A university teaching workshop shows visitors how a machine can touch people safely. It needs a robot torso with a mannequin head that stands on a bench, turns its head to a visitor and hugs them. Students build and repair it with a saw, drill, lathe and small mill, and can send other work out. Five are wanted a year.

Head and chest are life-size. The robot works indoors on a level bench that may be drilled for M6 bolts. It must stand by itself when idle. Whoever is hugged, or a watcher, must be able to stop it by hand, and it must stay still until someone restarts it. The mains lead has an IEC 60320 C13 connector. No 12 mm finger may reach a gear. The hands take light gifts. A visitor may rest their forehead against the robot's.

| Need | Target or limit |
|---|---|
| Standing area on the bench | at most 500 × 300 mm |
| Height above the bench | at most 850 mm |
| Mass, carried by one person | at most 12 kg |
| Reach, shoulder pivot to fingertip | at least 750 mm |
| Load in each hand | 0.2 kg |
| Open arms to closed hug | at most 2 s |
| Press of each palm in the hug | at least 4 N |
| Outward push that frees an arm, at elbow or palm | at most 25 N |
| Force of any gap that closes on a hand | at most 50 N |
| Head turn | at least 45° each way |
| Forehead push | 20 N without damage |
| Supply | 230 V, 110 W |
| Parts and outside work | at most €3,000 each |

The designer's answer:

**1. What a hug asks of the joints**

I take open arms as 4° forward at the shoulder and 37° at the elbow, and the hug as 48° and 82°. That leaves about 260 mm between chest and palms for the visitor. Both joints turn about 45° in 2 s, or 23°/s. In the hug the palm's press acts 0.45 m from the shoulder axis and 0.385 m from the elbow. So 4 N needs 1.8 N m and 1.5 N m. The visitor sets the upper limit: 25 N at the elbow, 0.3 m out, means that the shoulder must give way below 7.5 N m.

**2. Arms that swing level**

Shoulders that lift would look livelier. I estimate upper arm, forearm and hand at 0.55, 0.3 and 0.3 kg. With 0.2 kg in the hand, a stretched arm weighs on its shoulder with about 5.8 N m. A lifting drive would hold that all the time, three times what the hug needs, and would want a brake so that a power cut can't drop the arm on someone. With upright axes the bearings carry the weight, and the motors only press.

**3. An open frame of riveted angle**

The frame is 420 mm wide, 240 deep and 420 high, in 20 × 20 × 2 angle of 6063-T6. Its members need only a saw and a drill. A folded box with sides, back and top in 2 mm sheet would weigh about 2.6 kg against 1.3 kg, and would hide the drives that students come to see. Two fasteners at each end of the side and rear rails keep it square. The top side rails are screwed, so that the shoulder shafts can be drawn.

**4. Shoulders that yield**

- A 20 rpm, 0.9 N m gearmotor drives through 20 and 60 teeth: 40°/s unloaded and 2.7 N m before losses. I rate it at 35°/s and 2.5 N m.
- The pinion sits in a greased slip clutch set to 1.9 N m, about 5.6 N m at the arm. That is 5.6 / 0.3 = 19 N at the elbow.
- The 8 mm shaft runs in two flanged 608 bearings 62 mm apart. The arm's weight loads each with 5.8 / 0.062 = 94 N, a small part of what a 608 carries.
- Slotted 3 mm pins join shaft, hub and sector. At slip each bears 2 × 5.6 / 0.008 = 1.4 kN in double shear, of its 6.3 kN.

**5. An elbow motor inside the arm**

The shoulder's type of motor, 37 mm across and 57 long, would stand out at the elbow, where the visitor is. A 28 mm planetary motor lies along the tube instead and turns the elbow through a 20:1 worm. This sets the tube at 40 × 40 × 1.5: a 30 mm tube has 27 mm inside.

The worm's lead angle is 5.7°, so at a friction of 0.1 about half the power gets through: 0.2 × 20 × 0.5 = 2 N m. It turns at 66°/s unloaded, about 55°/s loaded. Such a worm can't be relied on to turn backwards, so the wheel has its own clutch at 2.8 N m, which is 7 N at the palm.

The forearm hangs on a 6 mm tongue of 7075-T6 with an 18 mm neck. Forearm, hand and load bend it with about 2.4 N m: 2,400 / (18 × 6² / 6) = 22 MPa.

**6. Ten fingers, two servos**

Motors in the wrists would add cost and weight at the arm's end. The wrist is a friction hinge, set by hand. In each forearm one servo winds a cord on a 9 mm drum and tows a yoke by 24 mm. The yoke pulls each finger through its own spring, so one finger can stop on the gift while the others close. With all five held open, 5 × 12.4 N × 5 mm = 0.31 N m, against 0.4 N m rated.

A snagged finger sets the material. 10 N across a fingertip, 100 mm from its base pin, bends the pierced eye at 1,000 / 4.43 = 226 MPa. That is close to the yield of 6061-T6, so the fingers are 7075-T6.

**7. A neck that carries the head without the servo**

The head sits on a 12 mm hollow spindle in two 6001 bearings 29 mm apart. A hobby servo beside it turns it through equal gears. Turning a 1.2 kg head takes about 0.1 N m; the servo is rated at 0.6. The forehead push bends the spindle with 20 N × 0.218 m = 4.4 N m, or 29 MPa. On the servo's own output that moment would fall on its small bearings.

**8. Head and chest**

Both are life-size: the bare head is 138 mm wide and 173 deep, the chest about 360 wide at the shoulders. At five a year, moulds for a head don't pay. It is printed in PA12 with a 3 mm wall, and parted along the hairline so that each piece fits the printer and is painted in its own colour. The chest is a shallow, open shape: 2 mm ABS formed over one tool. It is glued to five posts that are first fixed to the frame.

**9. Power, stop and leads**

A 12 V, 150 W supply sits in an earthed steel box low in the frame, behind a fused and switched C14 inlet that takes the C13 lead. The board is fused at 7.5 A: four bridges at 1.4 A, and about 1.5 A for the servos. A latching stop button on a 1.6 m lead cuts the drives through a relay. Only the start button brings them back.

Leads run inside the tubes, with slack at each pivot. Across the elbow the grip servo's lead lies in a braided sleeve that winds on the smooth drum of the worm's hood.

**10. Standing and holding down**

In the hug I estimate the centre of mass 50 mm inside the front feet. A forward pull of 83 N × 0.05 / 0.37 = 11 N then lifts the rear feet, but two arms can pull 25 N before they slip. So four M6 bolts, 394 × 170 mm apart, hold the frame before it hugs anybody. A visitor can tug an idle robot's hand just as well, so the bolts stay in wherever visitors can reach it. Pads under them, 0.5 mm thinner than the rubber feet, take the clamping.

**Making five a year**

- Angle and tube: sawn and drilled, with the tubes' cut-outs milled.
- Shoulder hubs, worm blocks, motor mounts and palms: milled from 6061-T6.
- Shafts, pins, pillars and fingers: turned, then milled where needed.
- Shelf, panel, neck bridge and supply box: laser-cut outside with all holes in the blank, and all but the shelf bent.
- Gears: hobbed outside. The bronze worm wheel is cut straight through, without a throat, which is cheaper; it is run in and greased.
- Guards, hoods, yokes and chest posts: powder-printed PA12. Left and right versions need no tools.

**Assembly and service**

1. Rivet the lower frame, and fit the shelf with supply box, panel and board. Test the supply first: once its box is under the shelf, a side rail keeps the cover from sliding off.
2. Rivet in the shoulder rails with the upper chest posts.
3. Set the four slip clutches on the bench, before they are shut in. Build each elbow drive on its block, slide it into the upper arm, and add forearm and hand.
4. Build each shoulder between its plates, lower it in, and close the top rails.
5. Fit neck and head, then the lower chest posts, and glue on the shell.
6. Plug in the leads and the stop button. Set angle zeros, the elbows' 37° limit and current limits. Test the stop, bolt down, and run the hug slowly.

**Check against the brief**

| Target | Verdict |
|---|---|
| Standing area | met: about 423 × 243 mm over the rivet heads, without the stop button on its lead |
| Height | met: about 730 mm |
| Mass | met by estimate: 8.5 to 10 kg, to be weighed |
| Reach | met: about 835 mm with a straight arm, 810 mm at the elbow's 37° limit |
| 0.2 kg in each hand | to be tested: the joints carry it, the grip depends on friction |
| Hug in 2 s | met: 44° / 35°/s = 1.3 s |
| Palm press | met by estimate: 2 / 0.385 = 5.2 N, at the worm friction assumed above |
| Push to free an arm | met when the clutches are set: 19 N at the elbow, 7 N at the palm; a third more friction after standing would make it 25 N at the elbow, so breakaway has to be measured |
| Closing gaps | **missed**: the tubes' ends close to 1 mm at the elbow, with 2.8 / 0.04 = 70 N at the outer wall and 140 N halfway in; the inner side pinches too as the arm folds. At the shoulder the tube's tail passes the motor at 3 mm, with 5.6 / 0.026 = 215 N |
| Head turn | met: 60° each way |
| Forehead push | to be tested |
| Gears out of reach | **missed** at the elbow: the hood is open underneath, and the wheel's teeth reach 16.5 mm from the pin, but cheek and tongue only 8 and 10 mm on the inner side. The elbow's cover must close this; the other guards are to be tested with a 12 mm probe |
| Stop and restart | to be tested on each robot |
| 230 V, 110 W | met at rated load: (2 × 0.6 + 2 × 0.7 + 1.5) A × 12 V / 0.85 = 58 W. With all bridges at their limit, 7.1 × 12 / 0.85 = 100 W is too close on a guessed efficiency: to be measured, and the limits lowered if it is more than 110 W |
| Standing by itself | to be tested: estimated 38 mm inside the feet at full forward reach, 16 mm with both hands loaded |
| €3,000 | not costed, and quotes are needed before release; the riveted frame, hand-set wrists, hobby servos and plain worm wheel serve it |

The elbow pinch is the price of square tubes that close into a straight arm, but I can't accept it beside a visitor's hands. Before release each elbow needs a cover, still missing in the model that follows, that keeps fingers out, on both sides and from above and below, to at least 2.8 / 50 = 0.056 m from its pin, and leaves the elbow the hug's 37° to 82°; how much of the fold beyond that it costs is open. The force at its edge must be measured, since a greased clutch's slip varies. Each shoulder needs a guard as well, not drawn yet, that keeps fingers from between the tube's tail, the motor and the pillars; without it, nobody may reach in there while the drives are on. Until the elbows have their covers, the controller stops each elbow at 37°, where the hug starts and the tubes' ends still stand 26 mm apart at the outer wall. Farther in they are closer, and whoever pushes a forearm outward slips its clutch and can still close them, so hands must be kept off the elbows all the same.

Nobody may hang on the arms, even when the robot is bolted down. Somebody will lean on one all the same, so before release the load that shaft, elbow pin and tongue bear has to be worked out, and a test must show that an overloaded arm sags and doesn't snap; thicker parts would add weight.

design.py (build123d, millimetres) builds the pieces and their assembly, and ends with product, the parts list, where each made piece names the folder of its shop programs. Part 1 of 5:

FILE: design.py
import functools
import math
from bisect import bisect

from build123d import *


def sin(angle):
    return math.sin(math.radians(angle))


def cos(angle):
    return math.cos(math.radians(angle))


# The robot faces -y. Left and right are its own, so the left arm lies at +x. Arm pieces are drawn for the left arm: x along the link, y to its back, z up.
POSE = {"left": (33, 52, -3), "right": (45, 37, 0)}  # shoulder, elbow, wrist, in degrees forward from a straight, sideways arm
SHOULDER_RANGE, ELBOW_RANGE, WRIST_RANGE, FINGER_RANGE, NECK_RANGE = 60, 145, (-3.5, 45), 70, 60

# Frame of aluminium angle
FRAME_W, FRAME_D, FRAME_TOP, FOOT = 420, 240, 420, 3
ANGLE, ANGLE_WALL, RAIL_GAP = 20, 2, 0.5
RIVET_EDGE, RIVET_HOLE = 11, 3.3  # for 3.2 blind rivets
SIDE_RIVETS = [(8, 7), (15, 15)]  # from the post's corner and from the rail's; two at each end of a side rail keep the frame square against the hug
FRONT_RIVETS, REAR_RIVETS = [(RIVET_EDGE, RIVET_EDGE)], [(8, 15), (15, 7)]  # two at each end of a rear rail keep it square from side to side; their blind ends pass between the side rails'
CLINCH = {3: (4.2, 6.3, 1.5), 4: (5.4, 7.9, 2)}  # self-clinching nuts: hole, across, high
SHELF_Z, DECK_Z = 146, 338  # corners of the shelf rails and the shoulder rails
RAIL_X, RAIL_Y = FRAME_W / 2 - ANGLE_WALL, FRAME_D / 2 - ANGLE_WALL
LEVELS = [(FOOT, 1), (SHELF_Z, -1), (DECK_Z, 1), (FRAME_TOP, -1)]  # height of a rail's corner, and whether its web points up or down
FOOT_D, FOOT_SOLE = 12, 10.1  # at the very corners, where they give the widest stance
# The robot stands free on its feet. Before it hugs anybody it is bolted to the bench, with four M6 through its bottom side rails and the pads under them
HOLD_Y, HOLD_HOLE, HOLD_PAD_D, HOLD_PAD_T = 85, 6.6, 16, 2.5
HANK_AT, HANK_R, HANK_TURNS, USB_D = (112, 82), 28, 3, 4.5  # the coiled serial lead, tied to the rear top rail
SHELF_W, SHELF_D, SHELF_T, SHELF_RIVET_X, SHELF_RIVET_Y = 410, 230, 2, 85, 60
SHELF_TOP = SHELF_Z - ANGLE_WALL  # it hangs under its rails' legs, so that the supply box can reach to the rear rail
CHEST_Y = -FRAME_D / 2 - 1
CHEST_POST_D, CHEST_FOOT_W, CHEST_FOOT_T, GLUE = 16, 14, 2.5, 0.05
PEG, PEG_L, PEG_OFF, PEG_HOLE = 3, 1.8, 5.5, 3.3  # printed pegs
CHEST_LOW, CHEST_HIGH = SHELF_Z - RIVET_EDGE, DECK_Z + RIVET_EDGE
CHEST_POSTS = [((-98, CHEST_LOW), (-126, CHEST_LOW)), ((156, CHEST_LOW), (182, CHEST_LOW)), ((-36, 52), (-50, FOOT + RIVET_EDGE)),
               *(((x, CHEST_HIGH), (x, CHEST_HIGH)) for x in (-100, 100))]  # x and z of each post and of its screw
BADGE_W, BADGE_H, BADGE_T, BADGE_AT, BADGE_TILT, BADGE_PAD = 78, 46, 2, (-7, 340), 14, (24, 12, 4)

# Arms of square tube
TUBE, TUBE_WALL = 40, 1.5
ROOM = TUBE / 2 - TUBE_WALL
SHOULDER_X, SHOULDER_Y, ARM_Z = 190, 40, 373  # this far back, the arms stay 30 clear of the front posts, and the robot stands free with its load at full reach
UPPER_ARM, FOREARM, TAIL, ELBOW_GAP = 300, 300, 16, 0.5
WINDOW, WINDOW_R, CORNER_NOTCH, POT_NOTCH = 26, 3.5, 9, (-23, 12.5, 5)  # what the tubes give up to the elbow's wheel, pin and potentiometer
WRIST_Y, WRIST_TIP, WRIST_MITRE, WRIST_HOLE = 30, 8, 28, 6
TAPPING_HOLE, TAPPING_PILOT = 3.2, 2.3  # for ST2.9 screws

# Slip clutches of shoulders and elbows. Their faces run greased; two nested disc springs, pressed to this height, give the force
CLUTCH_D, CLUTCH_BORE, CLUTCH_WASHER_T, CLUTCH_FLATS, CLUTCH_THREAD, CLUTCH_PITCH, CLUTCH_SEAT = 20, 10.2, 1.5, 8, 10, 0.75, 10.06
SHOULDER_SPRING = 1.88  # 1080 N: the pinion slips at 1.9 N m, which is 5.6 N m at the arm
ELBOW_SPRING = 1.74  # 1480 N: the worm wheel slips at 2.8 N m

# Shoulder, about its shaft
PLATE_T, DECK_IN, DECK_OUT, DECK_END, DECK_SCREW_Y, DECK_SCREW_X = 4, 72, 15, 111, 105, (-60, -10)
DECK_TOP = DECK_Z + ANGLE_WALL + PLATE_T
SHAFT_D, SHAFT_FLAT, SHAFT_FOOT, SHAFT_HEAD, SHAFT_HEAD_T = 8, 4.5, 315, 11, 2.5
SHAFT_HOLE = SHAFT_D + 0.1
F608 = (8, 22, 7, 25, 1.5)  # bore, outside, width, flange, flange's thickness
TIGHT, SHAFT_TIGHT, SLIDING = 0.01, 0.01, 0.01  # M7 seats are this much under the bearing or bush, m5 shafts this much over, and H7 seats this much over
HUB_X, HUB_W, HUB_Z, HUB_EDGE, HUB_SCREW_X, HUB_THREAD = (-15, 41), 16, (1 - ROOM, ROOM), 0.5, (-11, 35), 10  # it hangs from the tube's top wall, 1 clear of the bottom one
COLLAR_D, COLLAR_Z, COLLAR_SEAT, COLLAR_HOLE = 11, 15, 11.1, 11.2  # the collars pass through the tube and stand on the hub
COLLAR_L = ARM_Z - COLLAR_Z - DECK_TOP - F608[4]
PILLARS, PILLAR_D, PILLAR_THREAD, PILLAR_L = [(-20, -66), (6, 50), (-22, 50)], 10, 13, 2 * (ARM_Z - DECK_TOP) + 0.2
SPIGOT_HOLE, SPIGOT_PLAY, SPIGOT_L = 7.5, 0.04, 3  # the pillars' spigots set the upper bearing over the lower
CAP_Z = DECK_TOP + PILLAR_L
SHAFT_L = CAP_Z + F608[2] - F608[4] + 0.05 - SHAFT_FOOT
SECTOR_TEETH, PINION_TEETH, SPUR_MODULE, BACKLASH = 60, 20, 1, 0.08
SPUR_CENTRES = (SECTOR_TEETH + PINION_TEETH) * SPUR_MODULE / 2
SECTOR_Z, SECTOR_T, SECTOR_HUB, SECTOR_HUB_L, SECTOR_MID, SECTOR_HALF, POT_SET = 324, 7, 20, 19, 210, 28, -14.5
CAM_R, CAM_TOP = 27, 14  # the sector's upper step, which holds the stop pin and works the switches
CROSS_PIN, CROSS_PIN_L, CROSS_PIN_Z = 3, 16, -4  # ISO 8752 spring pins, 3.3 to 3.5 across when free: they close into plain drilled holes, and take up the offset between shaft and hub
PIN_TIGHT = 0.02  # the holes that hold dowels are reamed this much under
SECTOR_BOSS, SECTOR_FLOOR, POT_HOLE, MOTOR_BORE = 19, SHAFT_FOOT - SECTOR_Z - 0.8, 6.1, 6.02
PINION_Z, PINION_T, PINION_FLANGE, PINION_HUB_Z, PINION_SET, PINION_FLATS_Z = 323.5, 8, 17, (-9, 14), 11, 0.5
STOP_R, STOP_PIN, STOP_PIN_L, STOP_SLOT, STOP_OVER = 21, 4, 20, 4.4, 0.4
MOTOR_PILOT, MOTOR_SINK, MOTOR_SCREWS = 12.3, 8, [(-SPUR_CENTRES - 7 + 15.5 * cos(a), 15.5 * sin(a)) for a in (60, 120, 240, 300)]
CLIP_AT = (-62, 40)  # where the arm's leads are clipped to the deck
SWITCH_REACH, SWITCH_PRESS, SWITCH_TRAVEL = 24.5, 0.55, 1
SWITCH_SETTING, NUT_PLATE = 3.4, (16, 7, 3)  # M2 screws in wide holes: each switch is set, by 0.7 either way, to open just before the hard stop
SWITCH_L = 19.8  # case length
SWITCH_H = 10.2  # case height
SWITCH_T = 6.4  # case thickness
SWITCH_BELOW = 2.9  # mounting holes above the case's foot
SWITCH_PITCH = 9.5  # between the mounting holes
SWITCH_HOLE = 2.35  # mounting hole
SWITCH_PX = -2.5  # plunger from the middle, along x
SWITCH_PD = 2  # plunger diameter
SWITCH_TX = [-8, 0.8, 8]  # terminals along x
SWITCH_TERM_W = 3.2  # terminal width
SWITCH_TERM_L = 6.4  # terminal length
SWITCH_TERM_T = 0.5  # terminal thickness
SWITCH_EYE = 1.6  # hole in the terminal, 0 for none
SWITCH_FREE = 8.9  # actuator's top at rest, above the holes
GUARD_WALL, GUARD_GAP, GUARD_LUG, GUARD_LUG_T, GUARD_SCREWS = 1.5, 1.5, 9, 2.5, [(-34, y) for y in (-24, 24)]
POT_Z, POT_BRACKET_T, POT_BRACKET_W, POT_BRACKET_Y, POT_SCREWS = 294.5, 2, 26, (-68, -47, 13), [(-7, -61), (7, -61)]

# Elbow, about its pin at the tubes' inner corner
WORM_MODULE, WHEEL_TEETH, WORM_PITCH_D, WORM_L, WHEEL_T = 1.5, 20, 15, 14, 7
WORM_Y, WORM_LEAD = (WHEEL_TEETH * WORM_MODULE + WORM_PITCH_D) / 2, math.pi * WORM_MODULE
WORM_HELIX = math.degrees(math.atan(WORM_MODULE / WORM_PITCH_D))
WHEEL_LEAD = math.pi * WHEEL_TEETH * WORM_PITCH_D  # of the wheel's slanted teeth
WORM_JOURNAL, WORM_NECK, WORM_SHOULDER, WORM_END, WORM_BORE_L, WORM_SET = 10, 11, 12.5, -52, 10, -47.5
WORM_COLLAR, WORM_COLLAR_L, WORM_COLLAR_STEP, WORM_COLLAR_BORE = 16, 8, 0.5, 10.03
BLOCK_X, BLOCK_SEAT_X, BLOCK_IN, BLOCK_ROOM, BLOCK_KEY_HOLE = (-54, -19), -42, 6, 22, 5
BLOCK_OUT, BLOCK_Z = TUBE - TUBE_WALL, ROOM - 0.5 - PLATE_T  # the drive is screwed to the tube's outer wall, and stands 0.5 clear of its top and bottom
BLOCK_SCREWS = [(x, z) for x in (-24, -37) for z in (-10, 10)]
MOUNT_X, MOUNT_OUT, MOUNT_Z, MOUNT_BORE, MOUNT_BORE_L, MOUNT_HOLE, MOTOR_PCD = (BLOCK_X[0] - 6, BLOCK_X[0]), BLOCK_OUT - 0.2, 15, 16.1, 2.5, 8, 22
MOUNT_SCREWS = [(WORM_Y + y, z) for y in (-13, 13) for z in (-11, 11)]  # tightened last, when the motor's shaft has centred itself in the worm
CHEEK_SCREWS, CHEEK_DOWELS, DOWEL, DOWEL_L = [(-30.5, 10), (-30.5, 34)], [(-22.5, 10), (-38.5, 10)], 3, 8
CHEEK_R, CHEEK_END, CHEEK_SINK, CHEEK_THREAD, BLOCK_THREAD = 8, -44, 6.8, 7.5, 7.7
F6800, B6001 = (10, 19, 5, 21, 1), (12, 28, 8)  # ball bearings, sized as F608
WORM_BEARINGS = (BLOCK_SEAT_X - F6800[4], BLOCK_X[1] + F6800[4])  # their outer faces
HOOD_X, HOOD_R, HOOD_WALL, HOOD_RIM, HOOD_PEGS, HOOD_BOSS = (WORM_BEARINGS[1] + 0.1, 9.3), 9.8, 1.5, 16.5, [(-13, 20), (-13, 28)], 6
HOOD_PLAY, HOOD_SKIN, HOOD_ROOF = 0.6, 1.2, 0.8  # round the wheel and the clutch
BRAID_D, BRAID_Z, MOTOR_TIE_X, MOTOR_TIE_WAY = 3.4, 10, -82, 150  # the braided sleeve on the grip servo's lead, its height over the wheel, and where it is tied to the gearbox
BUSH = (6, 8, 4, 12, 1)  # bore, outside, length, flange, flange's thickness
PIN_D, PIN_SEAT, PIN_COLLAR, PIN_TOP, PIN_STUB, PIN_STUB_FLAT, PIN_END = 5.97, 10.02, 18, 27, 4, 1.5, -20.3
PIN_NECK, PIN_STUB_TOP = BLOCK_Z - BUSH[4] - 0.1, 0.2 - BLOCK_Z - PLATE_T
ELBOW_POT_D, ELBOW_POT_T, ELBOW_POT_WAY, ELBOW_POT_PEG, ELBOW_POT_PEG_R = 12, 2.2, 158, 2, 8  # its tags point where the forearm never comes
LEADS_R, LEADS_HOLE, POT_COVER_R, POT_COVER_T, POT_COVER_SCREW_R, POT_COVER_TAIL = 12, 3.5, 7.6, 3.6, 18.5, 4.5
TONGUE_T, TONGUE_R, FRICTION_T = 6, 10, 1
CLUTCH_WASHER_Z, CLUTCH_FLATS_Z = WHEEL_T / 2 + FRICTION_T, WHEEL_T / 2 + FRICTION_T / 2
TONGUE_Z = -WHEEL_T / 2 - FRICTION_T - TONGUE_T
TONGUE_BORE, TONGUE_X, TONGUE_Y, TONGUE_SCREWS = 10, (24, 62), (3, 36), [(33, 10), (33, 27), (54, 19)]
TONGUE_HOLLOWS = [(25, -1.5, -4), (7, 17.5, -3.5)]  # they clear the tube's inner wall and the worm, and leave a neck of 18

# Wrist, about its pin
BARREL_R, BARREL_Z, BARREL_BOSS, BARREL_THREAD, NOSE_R, NOSE_X = 8, ROOM - 0.5, 15, 9.5, 3, -7.8
CORD_SLOT, CORD_WAY, CORD_WAY_X = 7, 4, (0.5, 11)  # the cords swing in a slot and bend on the axis, so that the wrist's setting doesn't pull them
SLEEVE_D, SLEEVE_BORE, SLEEVE_FLANGE, SLEEVE_FLANGE_T, WAVE_GAP = WRIST_HOLE - 0.05, 4.1, 12, 1, 0.7
SLEEVE_L = TUBE / 2 + WAVE_GAP - BARREL_Z
LEAF_T, LEAF_L, LEAF_H, LEAF_SCREWS = 3, 48, 24, [(33, -7), (33, 7)]
STRAP_X, STRAP_H, STRAP_T, STRAP_SCREWS = (-38, WRIST_TIP), 22, 2, (-19, -31)

# Finger drive in the forearm, about the servo's axis and the underside of its ears
GRIP_X, GRIP_Z, GRIP_DOWN, GRIP_TURN = 130, -2.5, 15.5, 270
CRADLE_X, CRADLE_W, CRADLE_WALL, CRADLE_DECK, CRADLE_PLAY, LEAD_SLOT, CRADLE_SCREWS = (-19, 39, 86), 25, 2, 2.5, 0.4, 4.5, [(-14.5, y) for y in (-8.5, 8.5)]
TAB_L, TAB_W, TAB_T, TAB_LIFT, TAB_BAR = 10, 9, 2, 1.5, (3, 13)  # behind the cradle, and clear of the tube's floor: the lead is tied to it
DRUM_Z, DRUM_T, DRUM_D, DRUM_RIM, DRUM_GROOVE, DRUM_KNOT, DRUM_EYE, TOW_CORD = 12, 5, 9, 16, 3, 6, 1.5, 1
YOKE_TRAVEL = math.radians(GRIP_TURN) * (DRUM_D + TOW_CORD) / 2
YOKE_X, YOKE_L, YOKE_W, YOKE_T, KEEL_W, YOKE_EYE = 63, 20, 14, 2, 5.6, (3.5, 2.5)
COMB_X, COMB_Z, COMB_W, COMB_H, COMB_SLIT, COMB_PIN = (12, 14.5, 17.5), 11.5, 32, 6, 1.6, 2  # its back, the floor of its slits, its pin
SPRING_D, SPRING_WIRE, SPRING_COILS, SPRING_L, SPRING_PITCH = 6, 0.7, 41, 42, 6.3  # one to each finger: 3 N to start it, 12.4 N with the finger held open; all five then ask 0.31 N m of the servo's rated 0.4

# Hand, about the middle of the palm's hole; the knuckle pins lie on z = 0 and the palm faces +z
PALM_AT, PALM_HOLE, PALM_Z, COVER_T = (85, 2, 5), 48, (-1, 5), 2
KNUCKLES = [(18, 42, 62), (50, 12, 7), (51, -9, -8), (42, -31, -24), (26, -51, -33)]  # thumb to little finger: place and direction
PALM_HEEL = [(6, -54, 8), (-52, -25, 10), (-72, -25, 1), (-72, 15, 1), (-55, 15, 6), (-35, 35, 12), (-3, 47, 8)]
PALM_WEB, KNUCKLE_W, KNUCKLE_RIM = (36, 24, 12), 14, 3
RACE, RACE_FLOOR, CHANNEL_R, WRIST_CHANNEL_R = (27, 38), 3.8, 2, 6  # ways for the cords, and the rounds at their mouths
NOTCH_W, NOTCH_L, NOTCH_R, NOTCH_Z, PIN_GROOVE = 11, 6, 1.6, 3.2, (9.2, 2.05)
PALM_SCREWS = [(-4, 42.5), (43, 1.5), (38, -18), (26, -36), (-13, -40.5)]
FINGER_D, FINGER_LINK, FINGER_TIP, TIP_R, FINGER_OFF = 10, 32, 36, 3.5, 1.8
EYE_R, EYE_T, FORK_W, FORK_DEEP, FINGER_SHOULDER, FORK_R, FINGER_PIN = 2.2, 3.4, 3.6, 4.5, 4.5, 4.4, 2  # the fork's floor lies behind its relief, so the cord leaves by a blunt mouth
CORD_Y, CORD_BORE, ELASTIC_GROOVE, KNOT_X, KNOT_D, ANCHOR_X, ANCHOR_D = -4.1, 3, 1.5, 20, 4, -11, 2

# Neck
NECK_Y, HEAD_Z = -60, 462
BRIDGE_W, BRIDGE_T, BRIDGE_R, BRIDGE_TOP, BRIDGE_LOW, BRIDGE_SCREW_X = 58, 3, 4, 438, 386, 16
HOUSING_D, HOUSING_L, HOUSING_FLANGE, HOUSING_FLANGE_T, HOUSING_PILOT, HOUSING_BORE, HOUSING_PCD = 36, 37, 54, 6, 32, 25, 45
SPINDLE_D, SPINDLE_BORE, SPINDLE_COLLAR, SPINDLE_COLLAR_T, SPINDLE_Z, SPINDLE_FLAT = 12, 7, 16, 2, (-41, 20), 5.5  # from the bridge's top
SPINDLE_FLAT_L, CIRCLIP_SLOT, PLUG_PILOT = 6, 1.1, 2
NECK_TEETH, NECK_GEAR_Z, NECK_GEAR_T, NECK_HUB, NECK_BOSS, NECK_SET, NECK_PCD = 50, 12, 6, 24, 44, 7, 34
NECK_GEAR_BORE, SPLINE_BORE, HEAD_PLATE_D, HEAD_PLATE_T, PLUG_T = 12.03, 5.35, 88, 3, 12
NECK_GUARD_GAP, NECK_GUARD_PLAY, NECK_GUARD_BOSS, NECK_GUARD_SCREWS = 1, 0.75, 8, [(x, 25) for x in (-23.5, 23.5)]
SERVO_WINDOW, SERVO_HOLES, SPLINE_TOP = (-10.1, 41, 20.6), [(x, y) for x in (-34.85, 14.65) for y in (-5, 5)], 15.4

# Supply box, about its middle, and the panel on the shelf
BOX_AT, BOX_W, BOX_D, BOX_H, BOX_T, BOX_LIP = (-144, 22, 84), 86, 186, 116, 1.5, 15
BOX_SCREWS, BOX_WIRE, SUPPLY_Y, INLET_X = [(x, y) for x in (35, -30) for y in (-60, 40)], (-28, -25), -10, -14
EARTH_X, EARTH_Z, COVER_EARTH_AT, SHELF_EARTH_AT, LUG_FAN = (-20, 0), -42, (76, -30), (-85, -20), 18  # earth studs: two in the rear wall, one in the cover's side, one in the shelf
VENT, VENT_PITCH, VENTS, EARTH_WASHER_T, GLAND_HOLE = (70, 4), 12, 11, 0.5, 12.2
PANEL_X, PANEL_Y, PANEL_H, PANEL_FOOT, PANEL_T, PANEL_SCREWS, START_AT = (-186, -6), 94, 135, 24, 2, (-90, -20), (-28, 100)
BOARD_W, BOARD_H, BOARD_T, BOARD_R, BOARD_AT, STANDOFF = 130, 100, 1.6, 3, (-118, 72), 10
BOARD_HOLES = [(x, y) for x in (-60, 60) for y in (-45, 45)]
PLUG_H, PLUG_PITCH, USB_AT = 10, 2.5, (22, 12)  # USB_AT: the mouth of the controller's socket
PLUGS = {"right arm": (8, -37, 43), "right motor": (2, -16, 43), "left motor": (2, 16, 43), "left arm": (8, 37, 43), "neck": (3, 0, 43), "right angle": (3, -26, -5), "left angle": (3, 26, -5),
         "right limits": (2, -11, -5), "left limits": (2, 11, -5), "start": (2, 55, -5)}  # ways and place of each JST XH socket
POWER_PLUGS, POWER_PLUG_H, POWER_PITCH = {"supply": (2, -56.5, -34), "stop": (3, -55, -2)}, 16.5, 3.96  # JST VH
PENDANT_AT, PENDANT_LEAD, PENDANT_CLIP = (0, 205), 6, (20, 70)  # the stop button, on a lead that reaches the hand of whoever is hugged or watches; it is put away behind the frame
PENDANT_COIL, PENDANT_COIL_R, PENDANT_TURNS = (105, 35), 35, 5  # the lead's coil, from the button

# Head, from the middle of the neck's lower rim. Rows: height, reach to the front, to the back, half width, fullness of the front.
NECK_D, HEAD_WALL = 104, 3
LEDGE, NECK_KEY, HAIR_LUGS, HAIR_LUG_D, HAIR_LUG_H, SHELL_PLAY = (4, 3), 6, (-90, -30, 90, 180), 6, 6, 0.3  # what places the plug and the hair
SKULL = [(36, 80, 52, 52, 1.7), (52, 83, 52, 52, 1.7), (63, 84, 52, 52, 1.7), (76, 84, 52, 54, 1.75), (90, 85, 53, 57, 1.85), (106, 85, 57, 62, 2.05), (130, 83, 72, 68, 2.35),
         (153, 82, 84, 68, 2.5), (178, 84, 89, 69, 2.5), (200, 80, 87, 68, 2.4), (220, 70, 77, 61, 2.25), (236, 55, 61, 49, 2.1), (248, 37, 41, 33, 2), (255, 18, 20, 16, 2), (257, 5, 5, 5, 2)]
JAW = [(0, 46, 22), (12, 48, 24), (30, 58, 32), (55, 76, 40), (80, 88, 44), (100, 92, 46), (180, 70, 60)]  # angle from the nose, height, softness
NOSE = [(104, 0, 10), (109, 3.5, 9), (114, 12.5, 8.5), (120, 16.5, 8.5), (128, 14, 7.5), (140, 8.5, 7), (153, 3.5, 7), (163, 1.5, 8), (176, 0, 10)]  # height, rise, width
EYE_X, EYE_Z, EYE_W, EYE_H, IRIS, BROW_Z = 35, 153, 33, 13.5, 13, 177
MOUTH_Z, MOUTH_W, LIP_H = 89, 42, 10.5
FACE_FORM = [(31, 157, 19, 13, 0, -8), (35, 153, 14, 9, 0, 6.5), (44, 126, 19, 14, 25, 5), (42, 98, 14, 18, -20, -1.5), (34, 175, 22, 8, 0, 2)]  # socket, eyeball, cheekbone, cheek, brow
FACE_DETAIL = [(12, 116, 5.5, 5.5, 0, 5.5), (7, 110, 3.5, 2.2, 0, -2), (0, 104, 3, 4, 0, -0.8), (0, 73, 16, 4.5, 0, -1.5), (0, 60, 14, 9, 0, 2.5), (23, 89, 4, 5, 0, -1.5)]  # wing of the nose, nostril, philtrum, fold, chin, corner of the mouth
EAR_X, EAR_Y, EAR_Z, EAR_W, EAR_H, EAR_FLARE, EAR_LEAN = 72, 8, 124, 28, 52, 17, 10
HAIR, QUIFF, PARTING, LOCKS, HAIR_SWIRL = 3, 13, 27, 30, 0.45
HAIR_FORM = [(85, 200, 38, 34, 0, 9), (-80, 205, 30, 35, 0, 1), (-8, 196, 22, 14, 0, 2)]  # the wave over the left ear, the right side, the fringe
HAIRLINE = [(-180, 104), (-140, 106), (-124, 122), (-112, 153), (-96, 158), (-84, 154), (-74, 150), (-62, 166), (-52, 180), (-38, 187), (-26, 192), (-18, 186), (-7, 184), (4, 189), (11, 197), (16, 218),
            (26, 213), (40, 198), (54, 180), (64, 165), (74, 150), (84, 154), (96, 158), (112, 153), (124, 122), (140, 106), (180, 104)]

# Chest shell, from its rim's plane. Its rows rise toward the left shoulder. Rows: height on the centre line, right rim, left rim, depth, fullness.
CHEST_WALL, CHEST_SLANT, CHEST_SKIRT = 2, 0.125, 12
CHEST = [(10, -30, 212, 76, 2.3), (40, -50, 204, 76, 2.3), (78, -76, 188, 75, 2.3), (113, -97, 171, 74, 2.3), (155, -117, 157, 77, 2.3), (217, -132, 150, 81, 2.4), (270, -142, 149, 79, 2.5),
         (300, -150, 158, 75, 2.5), (328, -165, 164, 66, 2.6), (365, -171, 166, 52, 2.9), (392, -175, 167, 39, 3.3), (408, -178, 167, 27, 3.7), (417, -180, 167, 14, 4), (421, -181, 167, 2, 4), (423, -181, 167, -7, 4)]
BUST, BUST_W, BUST_UP, BUST_DOWN, BUST_RISE = [(-66, 226), (88, 243)], 74, 118, 68, 46
CHEST_FORM = [(-62, 383, 48, 8, -8, 4.5), (55, 398, 48, 8, 24, 4.5), (-7, 378, 13, 12, 0, -4), (-118, 325, 18, 38, 10, -8), (124, 338, 18, 38, 0, -9), (-150, 362, 22, 34, 0, 5), (146, 398, 20, 32, 0, 5),
              (-72, 410, 16, 14, 0, 7), (56, 422, 16, 14, 0, 7), (40, 140, 16, 60, 18, -2.5), (64, 90, 7, 10, 15, -4)]  # collar bones, their notch, armpits, shoulders, root of the neck, midline, navel
NECK_SCOOP = [(-79, 424), (-16, 394), (62, 437)]
HEM = [(-58, 35), (70, 66), (200, 99)]


# ---------------------------------------------------------------- drawing aids
UP, DOWN = (Align.CENTER, Align.CENTER, Align.MIN), (Align.CENTER, Align.CENTER, Align.MAX)
PITCH = {2: 0.4, 2.5: 0.45, 3: 0.5, 4: 0.7, 5: 0.8}
CLEAR = {2: 2.4, 2.5: 2.9, 3: 3.4, 4: 4.5, 5: 5.5}
OVER, LEAD_IN = Rot(180, 0, 0), 0.4


def facing(point, way, across=None):
    """A place whose z points the given way."""
    return Location(Plane(point, x_dir=across, z_dir=way))


def outline(corners):
    """A face through corners (x, y) or (x, y, radius)."""
    edges, ends = [], []
    for k, (x, y, *radius) in enumerate(corners):
        p = Vector(x, y)
        a, b = ((Vector(*corners[j % len(corners)][:2]) - p).normalized() for j in (k - 1, k + 1))
        r, half = sum(radius), a.get_angle(b) / 2
        ends.append((p + a * r * cos(half) / sin(half), p + b * r * cos(half) / sin(half)))
        if r:
            edges.append(Edge.make_three_point_arc(ends[-1][0], p + (a + b).normalized() * (r / sin(half) - r), ends[-1][1]))
    edges += [Edge.make_line(ends[k - 1][1], ends[k][0]) for k in range(len(ends)) if (ends[k - 1][1] - ends[k][0]).length > 1e-6]
    face = Face(Wire.combine(edges)[0])
    return face if face.normal_at().Z > 0 else -face


def belted(circles):
    """A face round circles (x, y, radius) that are listed anticlockwise; a radius may be 0, or negative for a hollow."""
    runs = []
    for (x0, y0, r0), (x1, y1, r1) in zip(circles, circles[1:] + circles[:1]):
        a = math.degrees(math.atan2(y1 - y0, x1 - x0) - math.acos((r0 - r1) / math.hypot(x1 - x0, y1 - y0)))
        runs.append((a, (x0 + r0 * cos(a), y0 + r0 * sin(a)), (x1 + r1 * cos(a), y1 + r1 * sin(a))))
    edges = []
    for (x, y, r), before, after in zip(circles, runs[-1:] + runs, runs):
        mid = before[0] + ((after[0] - before[0]) % 360 - 360 * (r < 0)) / 2
        edges += [Edge.make_three_point_arc(before[2], (x + r * cos(mid), y + r * sin(mid)), after[1])] if r else []
        edges.append(Edge.make_line(*after[1:]))
    return Face(Wire(edges))


def folded(path, t, r):
    """The section of a sheet that is bent at right angles along this middle line."""
    ways = [(Vector(*b) - Vector(*a)).normalized() for a, b in zip(path, path[1:])]
    sides = [[], []]
    for k, p in enumerate(path):
        near = ways[max(k - 1, 0):k + 1]
        out, turn = sum((Vector(-w.Y, w.X) for w in near), Vector()) * (t / 2), near[0].cross(near[-1]).Z
        for side, s in zip(sides, (1, -1)):
            side.append((p[0] + s * out.X, p[1] + s * out.Y, (r if turn * s > 0 else r + t) if turn else 0))
    return outline(sides[0] + sides[1][::-1])


def turned(*profile):
    """Revolves corners (radius, z) about z."""
    revolve(Plane.XZ * outline(profile), Axis.Z)


def drill(d, places, depth=60):
    with Locations(*places):
        Cylinder(d / 2, depth, align=DOWN, mode=Mode.SUBTRACT)


def seat(d, places, depth=60):
    """A bore with a lead-in chamfer."""
    drill(d, places, depth)
    with Locations(*places):
        Cone(d / 2, d / 2 + LEAD_IN, LEAD_IN, align=DOWN, mode=Mode.SUBTRACT)


def mouths(low, high, x=0, y=0):
    """The two mouths of a through hole."""
    return [Pos(x, y, high), Pos(x, y, low) * OVER]


def tap(d, places, depth):
    """A blind thread, with its core drilled three pitches deeper."""
    drill(d, places, depth)
    drill(d - PITCH[d], places, depth + 3 * PITCH[d])


def gear(module, teeth, phase=0):
    """The outline of an involute wheel of 20 degrees, with a tooth at the angle phase."""
    pitch = module * teeth / 2
    base, root, tip = pitch * cos(20), pitch - 1.25 * module, pitch + module
    roll = lambda r: math.tan(math.acos(min(base / r, 1))) - math.acos(min(base / r, 1))
    half = lambda r: math.degrees((math.pi * module / 2 - BACKLASH) / 2 / pitch + roll(pitch) - roll(r))
    low, edges = max(base, root), []
    for k in range(teeth):
        at = lambda r, s, next=0: (r * cos(a := phase + (k + next) * 360 / teeth + s * half(r)), r * sin(a))
        for s in (-1, 1):
            edges.append(Edge.make_three_point_arc(at(low, s), at((low + tip) / 2, s), at(tip, s)))
            edges += [Edge.make_line(at(root, s), at(low, s))] if low > root else []
        edges += [Edge.make_three_point_arc(at(tip, -1), at(tip, 0), at(tip, 1)), Edge.make_three_point_arc(at(root, 1), at(root, 0, 0.5), at(root, -1, 1))]
    face = Face(Wire.combine(edges)[0])
    return face if face.normal_at().Z > 0 else -face


def serration(d, teeth):
    """The corners of a bore that fits a servo's spline."""
    half, floor, root = 0.6 * d / teeth, 0.45 * d + 0.03, d / 2 + 0.02
    return [(r * cos(a) - s * half * sin(a), r * sin(a) + s * half * cos(a)) for k in range(teeth) for a in [360 * k / teeth] for r, s in ((root, -1), (floor, -1), (floor, 1), (root, 1))]


def mirrored(part, plane):
    with BuildPart() as other:
        mirror(part, plane)
    return other.part


# ---------------------------------------------------------------- sculpted surfaces
def along(rows, at):
    """The row of a table at this value of its first column, on a curve that never overshoots."""
    at = min(max(at, rows[0][0]), rows[-1][0])
    k = min(bisect([r[0] for r in rows], at), len(rows) - 1) - 1
    step = rows[k + 1][0] - rows[k][0]
    t, out = (at - rows[k][0]) / step, []
    for c in range(1, len(rows[0])):
        p, q, r = ((rows[j + 1][c] - rows[j][c]) / (rows[j + 1][0] - rows[j][0]) for j in (max(k - 1, 0), k, min(k + 1, len(rows) - 2)))
        m0, m1 = (2 * a * b / (a + b) if a * b > 0 else 0 for a, b in ((p, q), (q, r)))
        out.append((1 + 2 * t) * (1 - t) ** 2 * rows[k][c] + t * (1 - t) ** 2 * step * m0 + t * t * (3 - 2 * t) * rows[k + 1][c] + t * t * (t - 1) * step * m1)
    return out


def ease(t):
    t = min(max(t, 0), 1)
    return t * t * (3 - 2 * t)


def swell(a, b, hollows):
    """Height of soft swellings (centre a, centre b, width, height, slant, rise) at a place."""
    total = 0
    for a0, b0, wide, high, slant, rise in hollows:
        p, q = (a - a0) * cos(slant) + (b - b0) * sin(slant), (b - b0) * cos(slant) - (a - a0) * sin(slant)
        total += rise * math.exp(-(p / wide) ** 2 - (q / high) ** 2)
    return total


def spaced(table):
    """Stations from a table of (place, step there)."""
    out = [table[0][0]]
    while out[-1] < table[-1][0]:
        out.append(out[-1] + along(table, out[-1])[0])
    return [out[0] + (v - out[0]) * (table[-1][0] - out[0]) / (out[-1] - out[0]) for v in out]


def ring(points):
    return Wire([Edge.make_spline(points, periodic=True, parameters=list(range(len(points) + 1)))])


def skull(az, z, wall=0):
    """Distance of the bare head from the neck's axis; az is 0 at the nose and 90 at the left ear."""
    front, back, half, full = along(SKULL, z + wall * ease((z - 190) / 50))
    deep, n = (front, full) if cos(az) > 0 else (back, 2.15)
    head = (abs(sin(az) / half) ** n + abs(cos(az) / deep) ** n) ** (-1 / n)
    jaw, soft = along(JAW, abs(az))
    return NECK_D / 2 + (head - NECK_D / 2) * ease((z - 1.3 * wall - jaw) / soft + 0.5) ** 0.7 - wall


def features(x, z):
    """Nose, eyes, brows and lips, as a rise toward the front."""
    x = abs(x)
    ridge, wide = along(NOSE, z)
    rise = ridge * math.exp(-(x / wide) ** 2.4) + swell(x, z, FACE_DETAIL)
    a = (x - EYE_X) / EYE_W * 2
    b = z - EYE_Z - 1.5 * a
    almond = abs(b) - (EYE_H / 2 + 0.8 * (b > 0)) * (1 - a * a)
    rise += 1.5 * math.exp(-((almond - 1.8) / 2) ** 2) * ease((1.35 - abs(a)) / 0.4) - 1.3 * ease(0.5 - almond / 2)
    rise -= 1.0 * ease((IRIS / 2 - math.hypot(x - EYE_X, z - EYE_Z)) / 2 + 0.5)
    rise += 1.4 * math.exp(-((z - BROW_Z + ((x - EYE_X - 3) / 8) ** 2) / 2.4) ** 2) * ease((24 - abs(x - EYE_X - 1)) / 8)
    span = max(1 - (x / MOUTH_W * 2) ** 2, 0)
    lip = (LIP_H - 2 * math.exp(-(x / 3.5) ** 2) * (z > MOUTH_Z)) * span ** 0.6 + 0.5
    rise += 5 * span ** 0.7 * ease((lip + 1.5 - abs(z - MOUTH_Z)) / 5.5) - 2.8 * math.exp(-((z - MOUTH_Z) / 1.6) ** 2) * ease((MOUTH_W / 2 + 4 - x) / 8)
    return rise


def face_point(az, z, wall=0):
    r = skull(az, z, wall)
    x, y = r * sin(az), -r * cos(az)
    rise = swell(abs(x), z, FACE_FORM) + (0 if wall else features(x, z))
    return x, y - rise * ease((78 - abs(az)) / 25), z


def hair_point(az, z):
    r = skull(az, z)
    p = Vector(r * sin(az), -r * cos(az), z)
    out = Vector(p.X, p.Y, max(z - 175, 0) * 1.15).normalized()
    lock = az + HAIR_SWIRL * (SKULL[-1][0] - z) * math.tanh((az - PARTING) / 20) * ease((180 - abs(az)) / 70) * ease((abs(az - PARTING + 15) - 10) / 50)
    quiff = QUIFF * math.exp(-((z - 232) / 42) ** 2 - (min(az - PARTING + 12, 0) / 52) ** 2) * ease((PARTING + 4 - az) / 9)
    lift = HAIR + quiff + swell(az, z, HAIR_FORM) + 1.8 * abs(sin(lock * LOCKS / 2)) ** 1.2 * ease(r / 45)
    return p + out * (HAIR + (lift - HAIR) * ease((r - 4) / 30))


@functools.cache
def above_hairline():
    turns = range(-180, 180, 2)
    edge = [along(HAIRLINE, az)[0] for az in turns]
    rings = [ring([(r * sin(az), -r * cos(az), z or h) for az, h in zip(turns, edge)]) for r, z in ((20, 85), (20, 0), (150, 0), (150, 300))]
    return Solid(Shell([Face(rings[0]), *(Face.make_surface_from_curves(a.edge(), b.edge()) for a, b in zip(rings, rings[1:])), Face(rings[-1])]))


@functools.cache
def ear():
    """The left ear, leaning back and standing off at its rear."""
    place = Plane((EAR_X, EAR_Y, EAR_Z), x_dir=(0, 1, 0), z_dir=(1, 0, 0)) * Rot(0, -EAR_FLARE, 0) * Rot(0, 0, -EAR_LEAN)
    place = Plane(place)
    egg = lambda f, out, back=0: ring([place.from_local_coords((back + f * EAR_W / 2 * cos(a) * (1 + 0.22 * sin(a)), f * EAR_H / 2 * sin(a), out)) for a in range(0, 360, 30)])
    outer = Solid.make_loft([egg(0.66, -16), egg(0.72, -10), egg(0.88, -5), egg(1, -1), egg(0.98, 2), egg(0.9, 3.5)])
    return outer - Solid.make_loft([egg(0.22, -3.5, -3), egg(0.5, -1, -1.5), egg(0.7, 2, -0.5), egg(0.76, 5)])


def neck_key(play=0):
    """At the back of the neck; it makes the head face forward on its plug."""
    with BuildSketch(mode=Mode.PRIVATE) as key:
        with Locations((0, NECK_D / 2 - HEAD_WALL - 1)):
            Rectangle(NECK_KEY + play, NECK_KEY - 2 + play)
    return key.sketch


def hair_lug(az):
    """It stands up from the face's wall inside the hairline, and centres the hair."""
    z, r = along(HAIRLINE, az)[0], HAIR_LUG_D / 2
    reach = min(skull(az, z + up, HEAD_WALL) for up in (0, HAIR_LUG_H)) - r - 2 * SHELL_PLAY
    with BuildPart() as lug:
        turned((0, -HAIR_LUG_H), (r, -HAIR_LUG_H), (r, HAIR_LUG_H - 1), (r - 1, HAIR_LUG_H), (0, HAIR_LUG_H))
        with Locations((0, 0, -HAIR_LUG_H)):
            Box(skull(az, z - HAIR_LUG_H, HEAD_WALL) + HEAD_WALL / 2 - reach, r, HAIR_LUG_H - 2, align=(Align.MIN, Align.CENTER, Align.MIN))
    return Rot(0, 0, az - 90) * Pos(reach, 0, z) * lug.part


def make_head():
    half = spaced([(0, 1.3), (35, 1.5), (55, 4), (90, 8), (180, 14)])
    turns = [-az for az in half[:0:-1]] + half[:-1]
    levels = spaced([(0, 9), (28, 4), (38, 2.2), (70, 2.4), (80, 1.5), (116, 1.8), (132, 3.5), (143, 1.5), (163, 1.6), (182, 2.2), (195, 6), (224, 7)])
    with BuildPart() as face:  # the head is parted along its hairline because it is deeper than the powder bed
        add(Solid.make_loft([ring([face_point(az, z) for az in turns]) for z in levels]))
        add([ear(), mirror(ear(), Plane.YZ, mode=Mode.PRIVATE)])
        add(Solid.make_loft([ring([face_point(az, z, HEAD_WALL) for az in range(-180, 180, 9)]) for z in range(-2, 230, 4)]), mode=Mode.SUBTRACT)
        add(above_hairline(), mode=Mode.SUBTRACT)
        bore, wall = NECK_D / 2 - HEAD_WALL, (NECK_D - HEAD_WALL) / 2
        turned((bore - LEDGE[0], PLUG_T), (wall, PLUG_T), (wall, PLUG_T + LEDGE[1]), (bore - LEDGE[0], PLUG_T + LEDGE[1]))  # the plug stops on this
        extrude(neck_key(), PLUG_T)
        for az in HAIR_LUGS:
            add(hair_lug(az))
    return face.part


def make_hair():
    low, top = min(z for _, z in HAIRLINE) - 4, SKULL[-1][0]
    levels = lambda count, end: [low + (end - low) * sin(88.5 * k / count) / sin(88.5) for k in range(count + 1)]
    with BuildPart() as hair:
        rings = [[hair_point(az / 2, z) for az in range(-360, 360, 5)] for z in levels(34, top)]
        rings[-1] = [Vector(p.X, p.Y, top + HAIR) for p in rings[-1]]
        add(Solid.make_loft([ring(points) for points in rings]))
        room = [[((r := max(skull(az, z, HEAD_WALL), 2)) * sin(az), -r * cos(az), z) for az in range(-180, 180, 12)] for z in [low - 4, *levels(20, top - HEAD_WALL - 1)[1:]]]
        add(Solid.make_loft([ring(points) for points in room]), mode=Mode.SUBTRACT)
        add(above_hairline(), mode=Mode.INTERSECT)
    return hair.part


def chest_point(w, t):
    """The inside of the chest shell: w from -1 at its right rim to 1 at its left, t up the slanted rows."""
    right, left, deep, full = along(CHEST, t)
    a = 90 * w
    r = (abs(sin(a)) ** full + abs(cos(a)) ** full) ** (-1 / full)
    across, out = r * sin(a), r * cos(a)
    x = (left + right) / 2 + (left - right) / 2 * (across + 0.035 * (1 - out) * sin(a))
    z = t + CHEST_SLANT * x
    rise = swell(x, z, CHEST_FORM)
    for x0, z0 in BUST:
        q = math.hypot((x - x0) / BUST_W, (z - z0) / (BUST_UP if z > z0 else BUST_DOWN))
        rise += BUST_RISE * max(1 - q * q, 0) ** (1.55 + 0.9 * ease((z - z0) / BUST_UP))
    return Vector(x, CHEST_SKIRT - (deep + CHEST_SKIRT) * out - rise * ease(out / 0.6), z)


def chest_normal(w, t):
    return (chest_point(w + 0.002, t) - chest_point(w - 0.002, t)).cross(chest_point(w, t + 0.2) - chest_point(w, t - 0.2)).normalized()


def chest_at(x, z):
    """The place on the shell's inside that lies behind x and z, and the way out through the wall."""
    lo, hi, t = -0.98, 0.98, z - CHEST_SLANT * x
    for _ in range(30):
        lo, hi = ((lo + hi) / 2, hi) if chest_point((lo + hi) / 2, t).X < x else (lo, (lo + hi) / 2)
    return chest_point(lo, t), chest_normal(lo, t)


@functools.cache
def chest_body(wall=0):
    """The forming tool, or with a wall the shell's outside."""
    levels = spaced([(CHEST[0][0], 12), (140, 9), (160, 5), (230, 7), (340, 8), (395, 5), (415, 2), (CHEST[-1][0], 0.7)])
    sections = []
    for t in levels:
        points = []
        for k in range(-28, 29):
            w = 0.995 * k / 28
            p = chest_point(w, t) + chest_normal(w, t) * wall
            points.append(Vector(p.X, p.Y, t + CHEST_SLANT * p.X + (wall if t > 400 else -wall)) if t in (levels[0], levels[-1]) else p)
        feet = [Vector(p.X, CHEST_SKIRT + 6 - wall, p.Z) for p in (points[-1], points[0])]
        sections.append(Wire([Edge.make_spline(points, parameters=list(range(57))), *(Edge.make_line(a, b) for a, b in zip([points[-1], *feet], [*feet, points[0]]))]))
    return Solid.make_loft(sections)


def chest_trim():
    with BuildSketch(Plane.XZ) as trim:
        with BuildLine():
            for a, b, c in (NECK_SCOOP, HEM):
                ThreePointArc(a, b, c)
            Polyline(NECK_SCOOP[2], (NECK_SCOOP[2][0], 470), (240, 470), (240, HEM[2][1]), HEM[2])
            Polyline(NECK_SCOOP[0], (NECK_SCOOP[0][0], 470), (-240, 470), (-240, HEM[0][1]), HEM[0])
        make_face()
    return trim.sketch


def make_chest_shell():
    with BuildPart() as shell:
        add(chest_body(CHEST_WALL))
        add(chest_body(), mode=Mode.SUBTRACT)
        extrude(chest_trim(), amount=200, dir=(0, -1, 0), mode=Mode.INTERSECT)
    return shell.part


# ---------------------------------------------------------------- frame
def angle_section():
    return outline([(0, 0), (ANGLE, 0), (ANGLE, ANGLE_WALL), (ANGLE_WALL, ANGLE_WALL), (ANGLE_WALL, ANGLE), (0, ANGLE)])


def post_holes(hand=1, rear=False):
    """Rivet holes of a post as (mouth, way out, diameter); the shoulder rails have no partners at the sides."""
    holes = [((a, 0, z + way * b - FOOT), (0, -1, 0)) for z, way in LEVELS for a, b in (REAR_RIVETS if rear else FRONT_RIVETS)]
    holes += [((0, a, z + way * b - FOOT), (-1, 0, 0)) for z, way in LEVELS if z != DECK_Z for a, b in SIDE_RIVETS]
    return [(p, w, RIVET_HOLE) if hand > 0 else ((p[1], p[0], p[2]), (w[1], w[0], 0), RIVET_HOLE) for p, w in holes]


def make_post(hand=1, rear=False):
    with BuildPart() as post:
        extrude(angle_section(), FRAME_TOP - FOOT)
        for mouth, way, d in post_holes(hand, rear):
            drill(d, [facing(mouth, way)], ANGLE_WALL)
    return post.part


RAILS = {  # half the span, holes in the web (x, diameter) and in the flat leg (x, from the corner, diameter), each on both sides
    "bottom": (RAIL_X, [], []),
    "shelf": (RAIL_X, [], [(SHELF_RIVET_X, RIVET_EDGE, RIVET_HOLE)]),
    "shoulder": (RAIL_X, [], [(SHOULDER_X + x, RAIL_Y - DECK_SCREW_Y, CLINCH[4][0]) for x in DECK_SCREW_X]),
    "top": (RAIL_X, [(BRIDGE_SCREW_X, CLINCH[4][0])], []),
    "side": (RAIL_Y, [], [(SHELF_RIVET_Y, RIVET_EDGE, RIVET_HOLE), (HOLD_Y, RIVET_EDGE, HOLD_HOLE)]),  # the key for a hold-down bolt goes through the shelf's rail
    "top side": (RAIL_Y, [], []),
}


def chest_peg(post, screw):
    """The peg that clocks a chest post lies beside its screw."""
    way = Vector(1, 0) if post == screw else (Vector(*post) - Vector(*screw)).normalized()
    return screw[0] + PEG_OFF * way.X, screw[1] + PEG_OFF * way.Y


def chest_holes(corner, way):
    """The holes for chest posts in the web of the rail at one of LEVELS."""
    holes = [hole for post, screw in CHEST_POSTS for hole in ((screw, CLEAR[4] if post == screw else CLINCH[3][0]), (chest_peg(post, screw), PEG_HOLE))]
    return [(way * x, way * (z - corner), d) for (x, z), d in holes if 0 < way * (z - corner) < ANGLE]


def rail_holes(kind, rear=False):
    half, web, leg = RAILS[kind]
    ends, chest = (SIDE_RIVETS, []) if half == RAIL_Y else (REAR_RIVETS, []) if rear else (FRONT_RIVETS, chest_holes(*LEVELS[list(RAILS).index(kind)]))
    web = [(x, RIVET_EDGE, d) for x, d in web] + [(half + ANGLE_WALL - a, b, CLINCH[3][0] if kind == "top side" else RIVET_HOLE) for a, b in ends]
    web = [(s * x, z, d) for x, z, d in web for s in (-1, 1)] + chest
    return [((x, 0, z), (0, -1, 0), d) for x, z, d in web] + [((s * x, y, 0), (0, 0, -1), d) for x, y, d in leg for s in (-1, 1)]


def make_rail(kind, rear=False):
    end = RAILS[kind][0] - RAIL_GAP
    with BuildPart() as rail:
        extrude(Plane.YZ * angle_section(), end, both=True)
        extrude(outline([(-end, 0), (end, 0), (end - 2 * ANGLE, 2 * ANGLE), (2 * ANGLE - end, 2 * ANGLE)]), ANGLE, mode=Mode.INTERSECT)  # mitres
        for mouth, way, d in rail_holes(kind, rear):
            drill(d, [facing(mouth, way)], ANGLE_WALL)
    return rail.part


def make_bench_pad():
    """It is 0.5 thinner than the feet, which the bolts squeeze by so much."""
    with BuildPart() as pad:
        Cylinder(HOLD_PAD_D / 2, HOLD_PAD_T, align=UP)
        drill(HOLD_HOLE, [(0, 0, HOLD_PAD_T)])
    return pad.part


def on_box(x, y):
    return BOX_AT[0] + x, BOX_AT[1] + y


SHELF_RIVETS = [(sx * x, sy * y) for x, y in ((SHELF_RIVET_X, RAIL_Y - RIVET_EDGE), (RAIL_X - RIVET_EDGE, SHELF_RIVET_Y)) for sx in (-1, 1) for sy in (-1, 1)]
PANEL_SCREW_Y = PANEL_Y + PANEL_T - PANEL_FOOT + 8


def pendant_clip_screw():
    return PENDANT_CLIP[0] + CLIP_HX, PENDANT_CLIP[1]


def make_shelf():
    with BuildPart() as shelf:
        with BuildSketch():
            RectangleRounded(SHELF_W, SHELF_D, 4)
        extrude(amount=SHELF_T)
        for d, places in ((RIVET_HOLE, SHELF_RIVETS), (3.8, [on_box(*p) for p in BOX_SCREWS]), (CLEAR[4], [SHELF_EARTH_AT, *((x, PANEL_SCREW_Y) for x in PANEL_SCREWS)]), (GLAND_HOLE, [on_box(*BOX_WIRE)]),
                          (CLINCH[4][0], [pendant_clip_screw()])):
            drill(d, [(*p, SHELF_T) for p in places])
    return shelf.part

def make_chest_post(k):
    """Its end follows the inside of the shell, which is glued on when the posts stand on the frame. The lower ones have a foot that reaches out past the shell's rim."""
    shell, (middle, screw) = (CHEST_FEET[k].inverse() * CHEST_AT) * chest_body(), CHEST_POSTS[k]
    hole, peg = (Vector(*p) - Vector(*middle) for p in (screw, chest_peg(middle, screw)))
    with BuildPart() as post:
        Cylinder(CHEST_POST_D / 2, 120, align=UP)
        add(Pos(0, 0, -GLUE) * shell, mode=Mode.INTERSECT)
        if middle == screw:
            drill(5, [OVER], 9)  # for an M4 heat-set insert
        else:
            extrude(belted([(0, 0, CHEST_FOOT_W / 2), (hole.X, hole.Y, CHEST_FOOT_W / 2)]), CHEST_FOOT_T)
            drill(CLEAR[3], [(hole.X, hole.Y, CHEST_FOOT_T)])
        with Locations(peg):
            Cylinder(PEG / 2, PEG_L, align=DOWN)
        chamfer(post.faces().sort_by(Axis.Z)[0].edges(), LEAD_IN)
    return post.part


def make_badge():
    with BuildPart() as badge:
        with BuildSketch():
            RectangleRounded(BADGE_W, BADGE_H, 2)
        extrude(amount=BADGE_T)
    return badge.part


# ---------------------------------------------------------------- shoulder
def switch_places():
    """The two limit switches under the deck; a flank of the sector presses each plunger in at an end of the range."""
    a = SECTOR_MID + SECTOR_HALF
    back = Rot(0, 0, a) * Pos(SWITCH_REACH, SECTOR_HUB / 2 + SWITCH_FREE - SWITCH_PRESS) * OVER
    fore = Rot(0, 0, SECTOR_MID - SECTOR_HALF - SHOULDER_RANGE) * Pos(SWITCH_REACH, -SECTOR_HUB / 2 - SWITCH_FREE + SWITCH_PRESS)
    return [Pos(0, 0, DECK_TOP - PLATE_T) * back, Pos(0, 0, DECK_TOP - PLATE_T - SWITCH_T) * fore]


SWITCH_SCREWS = [tuple((place * Pos(s * SWITCH_PITCH / 2, 0)).position)[:2] for place in switch_places() for s in (-1, 1)]
DECK_SCREWS = [(x, s * DECK_SCREW_Y - SHOULDER_Y) for x in DECK_SCREW_X for s in (-1, 1)]


def clip_screw():
    return CLIP_AT[0], CLIP_AT[1] + CLIP_HX


def bearing_and_pillar_seats():
    for d, places in ((F608[1] - TIGHT, [(0, 0)]), (SPIGOT_HOLE, PILLARS)):
        seat(d, [mouth for p in places for mouth in mouths(-PLATE_T / 2, PLATE_T / 2, *p)])


def make_left_deck():
    with BuildPart() as deck:
        with BuildSketch():
            with Locations(((DECK_OUT - DECK_IN) / 2, -SHOULDER_Y)):
                RectangleRounded(DECK_IN + DECK_OUT, 2 * DECK_END, 4)
            with BuildLine(mode=Mode.PRIVATE) as swing:
                CenterArc((0, 0), STOP_R, SECTOR_MID - SHOULDER_RANGE - STOP_OVER, SHOULDER_RANGE + 2 * STOP_OVER)
            SlotArc(swing.edge(), STOP_SLOT, mode=Mode.SUBTRACT)  # the hard stops
        extrude(amount=PLATE_T / 2, both=True)
        bearing_and_pillar_seats()
        for d, places in ((MOTOR_PILOT, [(-SPUR_CENTRES, 0)]), (CLEAR[4], DECK_SCREWS), (3, POT_SCREWS + GUARD_SCREWS), (SWITCH_SETTING, SWITCH_SCREWS), (4, [clip_screw()])):
            drill(d, [(*p, PLATE_T) for p in places])
        with Locations(*[Pos(*p, -PLATE_T / 2) * OVER for p in MOTOR_SCREWS]):  # sunk so that the screws fill the motor's 3 mm of thread without bottoming
            CounterSinkHole(CLEAR[3] / 2, MOTOR_SINK / 2, counter_sink_angle=90)
    return deck.part


def make_right_deck():
    return mirrored(make_left_deck(), Plane.XY)


def make_nut_plate():
    with BuildPart() as plate:
        with BuildSketch():
            RectangleRounded(*NUT_PLATE[:2], 2)
        extrude(amount=NUT_PLATE[2])
        drill(2, [(s * SWITCH_PITCH / 2, 0, NUT_PLATE[2]) for s in (-1, 1)])
    return plate.part


def make_shoulder_cap():
    with BuildPart() as cap:
        extrude(belted([(0, 0, DECK_OUT), (*PILLARS[1], 8), (*PILLARS[2], 8), (*PILLARS[0], 8)]), PLATE_T / 2, both=True)
        bearing_and_pillar_seats()
    return cap.part


def pillar_end():
    """The profile of the lower end, from the spigot's tip."""
    spigot, r = (SPIGOT_HOLE - SPIGOT_PLAY) / 2, PILLAR_D / 2
    return [(spigot - LEAD_IN, -SPIGOT_L), (spigot, LEAD_IN - SPIGOT_L), (spigot, 0), (r, 0)]


def make_pillar():
    with BuildPart() as pillar:
        turned((0, -SPIGOT_L), *pillar_end(), *((r, PILLAR_L - z) for r, z in pillar_end()[::-1]), (0, PILLAR_L + SPIGOT_L))
        tap(5, mouths(-SPIGOT_L, PILLAR_L + SPIGOT_L), PILLAR_THREAD)
    return pillar.part


def make_shoulder_collar():
    with BuildPart() as collar:
        Cylinder(COLLAR_D / 2, COLLAR_L, align=UP)
        seat(SHAFT_HOLE, mouths(0, COLLAR_L))
    return collar.part


def cross_hole(z, turn, across):
    """The two mouths of a level hole through an upright axis."""
    return [Pos(0, 0, z) * Rot(0, 0, turn) * facing((s * across / 2, 0, 0), (s, 0, 0), (0, 0, 1)) for s in (-1, 1)]


SHAFT_PINS = [cross_hole(SECTOR_Z + CROSS_PIN_Z - SHAFT_FOOT, 0, SHAFT_D), cross_hole(ARM_Z - SHAFT_FOOT, 90, SHAFT_D)]  # for the sector and the hub


def shaft_profile():
    r, head, top = SHAFT_D / 2 - 0.005, SHAFT_HEAD / 2, SHAFT_L + SHAFT_HEAD_T
    return [(0, 0), (r - 0.5, 0), (r, 0.5), (r, SHAFT_L), (head, SHAFT_L), (head, top - LEAD_IN), (head - LEAD_IN, top), (0, top)]


def make_shoulder_shaft():
    with BuildPart() as shaft:
        turned(*shaft_profile())
        with Locations((-SHAFT_FLAT - 1, 0, SHAFT_L)):  # a flat to turn the pin holes into line by
            Box(2, SHAFT_HEAD, SHAFT_HEAD_T, align=UP, mode=Mode.SUBTRACT)
        seat(CROSS_PIN, sum(SHAFT_PINS, []))
    return shaft.part


HUB_PIN = cross_hole(0, 90, HUB_W)


def hub_outline():
    return outline([(x, s * HUB_W / 2) for x, s in ((HUB_X[0], -1), (HUB_X[1], -1), (HUB_X[1], 1), (HUB_X[0], 1))])


def make_shoulder_hub():
    low, high = HUB_Z
    with BuildPart() as hub:
        extrude(Pos(0, 0, low) * hub_outline(), high - low)
        chamfer(hub.edges().filter_by(Plane.XY), HUB_EDGE)
        for mouth, end in zip(mouths(low, high), (high, -low)):
            seat(COLLAR_SEAT, [mouth], end - COLLAR_Z)
        seat(SHAFT_D, mouths(-COLLAR_Z, COLLAR_Z))
        tap(4, [(x, 0, high) for x in HUB_SCREW_X], HUB_THREAD)
        seat(CROSS_PIN, HUB_PIN)
    return hub.part


def sector_outline(gap=0, swing=0):
    """What is kept of the wheel: the hub, and two flanks that run out from it. With a gap and a swing, the room that it needs."""
    r, far, mid = SECTOR_HUB / 2 + gap, SECTOR_TEETH * SPUR_MODULE / 2 + 8 + gap, SECTOR_MID - swing / 2
    ends = [(far * cos(a) - s * r * sin(a), far * sin(a) + s * r * cos(a), 0) for s in (-1, 1) for a in [mid + s * (SECTOR_HALF + swing / 2)]]
    return belted([(0, 0, r), ends[0], (1.3 * far * cos(mid), 1.3 * far * sin(mid), 0), ends[1]])


SECTOR_PIN, SECTOR_SCREW = cross_hole(CROSS_PIN_Z, 0, SECTOR_BOSS), facing((-SECTOR_BOSS / 2, 0, POT_SET), (-1, 0, 0))
STOP_AT_SECTOR = (STOP_R * cos(SECTOR_MID), STOP_R * sin(SECTOR_MID))


def make_left_sector():
    with BuildPart() as sector:
        extrude(gear(SPUR_MODULE, SECTOR_TEETH), SECTOR_T)
        Cylinder(CAM_R, CAM_TOP, align=UP)
        extrude(sector_outline(), CAM_TOP, mode=Mode.INTERSECT)
        Cylinder(SECTOR_BOSS / 2, SECTOR_HUB_L, align=DOWN)
        seat(SHAFT_D, [(0, 0, CAM_TOP)], CAM_TOP - SECTOR_FLOOR)
        seat(POT_HOLE, [Pos(0, 0, -SECTOR_HUB_L) * OVER])
        seat(STOP_PIN - PIN_TIGHT, [(*STOP_AT_SECTOR, CAM_TOP)])
        seat(CROSS_PIN, SECTOR_PIN, SECTOR_BOSS)
        drill(4, [SECTOR_SCREW], SECTOR_BOSS / 2)
    return sector.part


def make_right_sector():
    return mirrored(make_left_sector(), Plane.XZ)


def make_pinion():
    with BuildPart() as pinion:
        extrude(gear(SPUR_MODULE, PINION_TEETH, 180 / PINION_TEETH), PINION_T)
        seat(CLUTCH_SEAT, mouths(0, PINION_T))
    return pinion.part


def clutch_flats(low, high):
    """Two flats on a clutch's thread, for its washer."""
    with Locations(*[(s * (CLUTCH_FLATS / 2 + 1), 0, low) for s in (-1, 1)]):
        Box(2, CLUTCH_D, high - low, align=UP, mode=Mode.SUBTRACT)


def pinion_hub_profile():
    r, flange, (low, top) = CLUTCH_THREAD / 2, PINION_FLANGE / 2, PINION_HUB_Z
    return [(0, low), (r - 0.6, low), (r, low + 0.6), (r, PINION_T), (flange, PINION_T), (flange, top), (0, top)]


PINION_SCREW = facing((PINION_FLANGE / 2, 0, PINION_SET), (1, 0, 0))
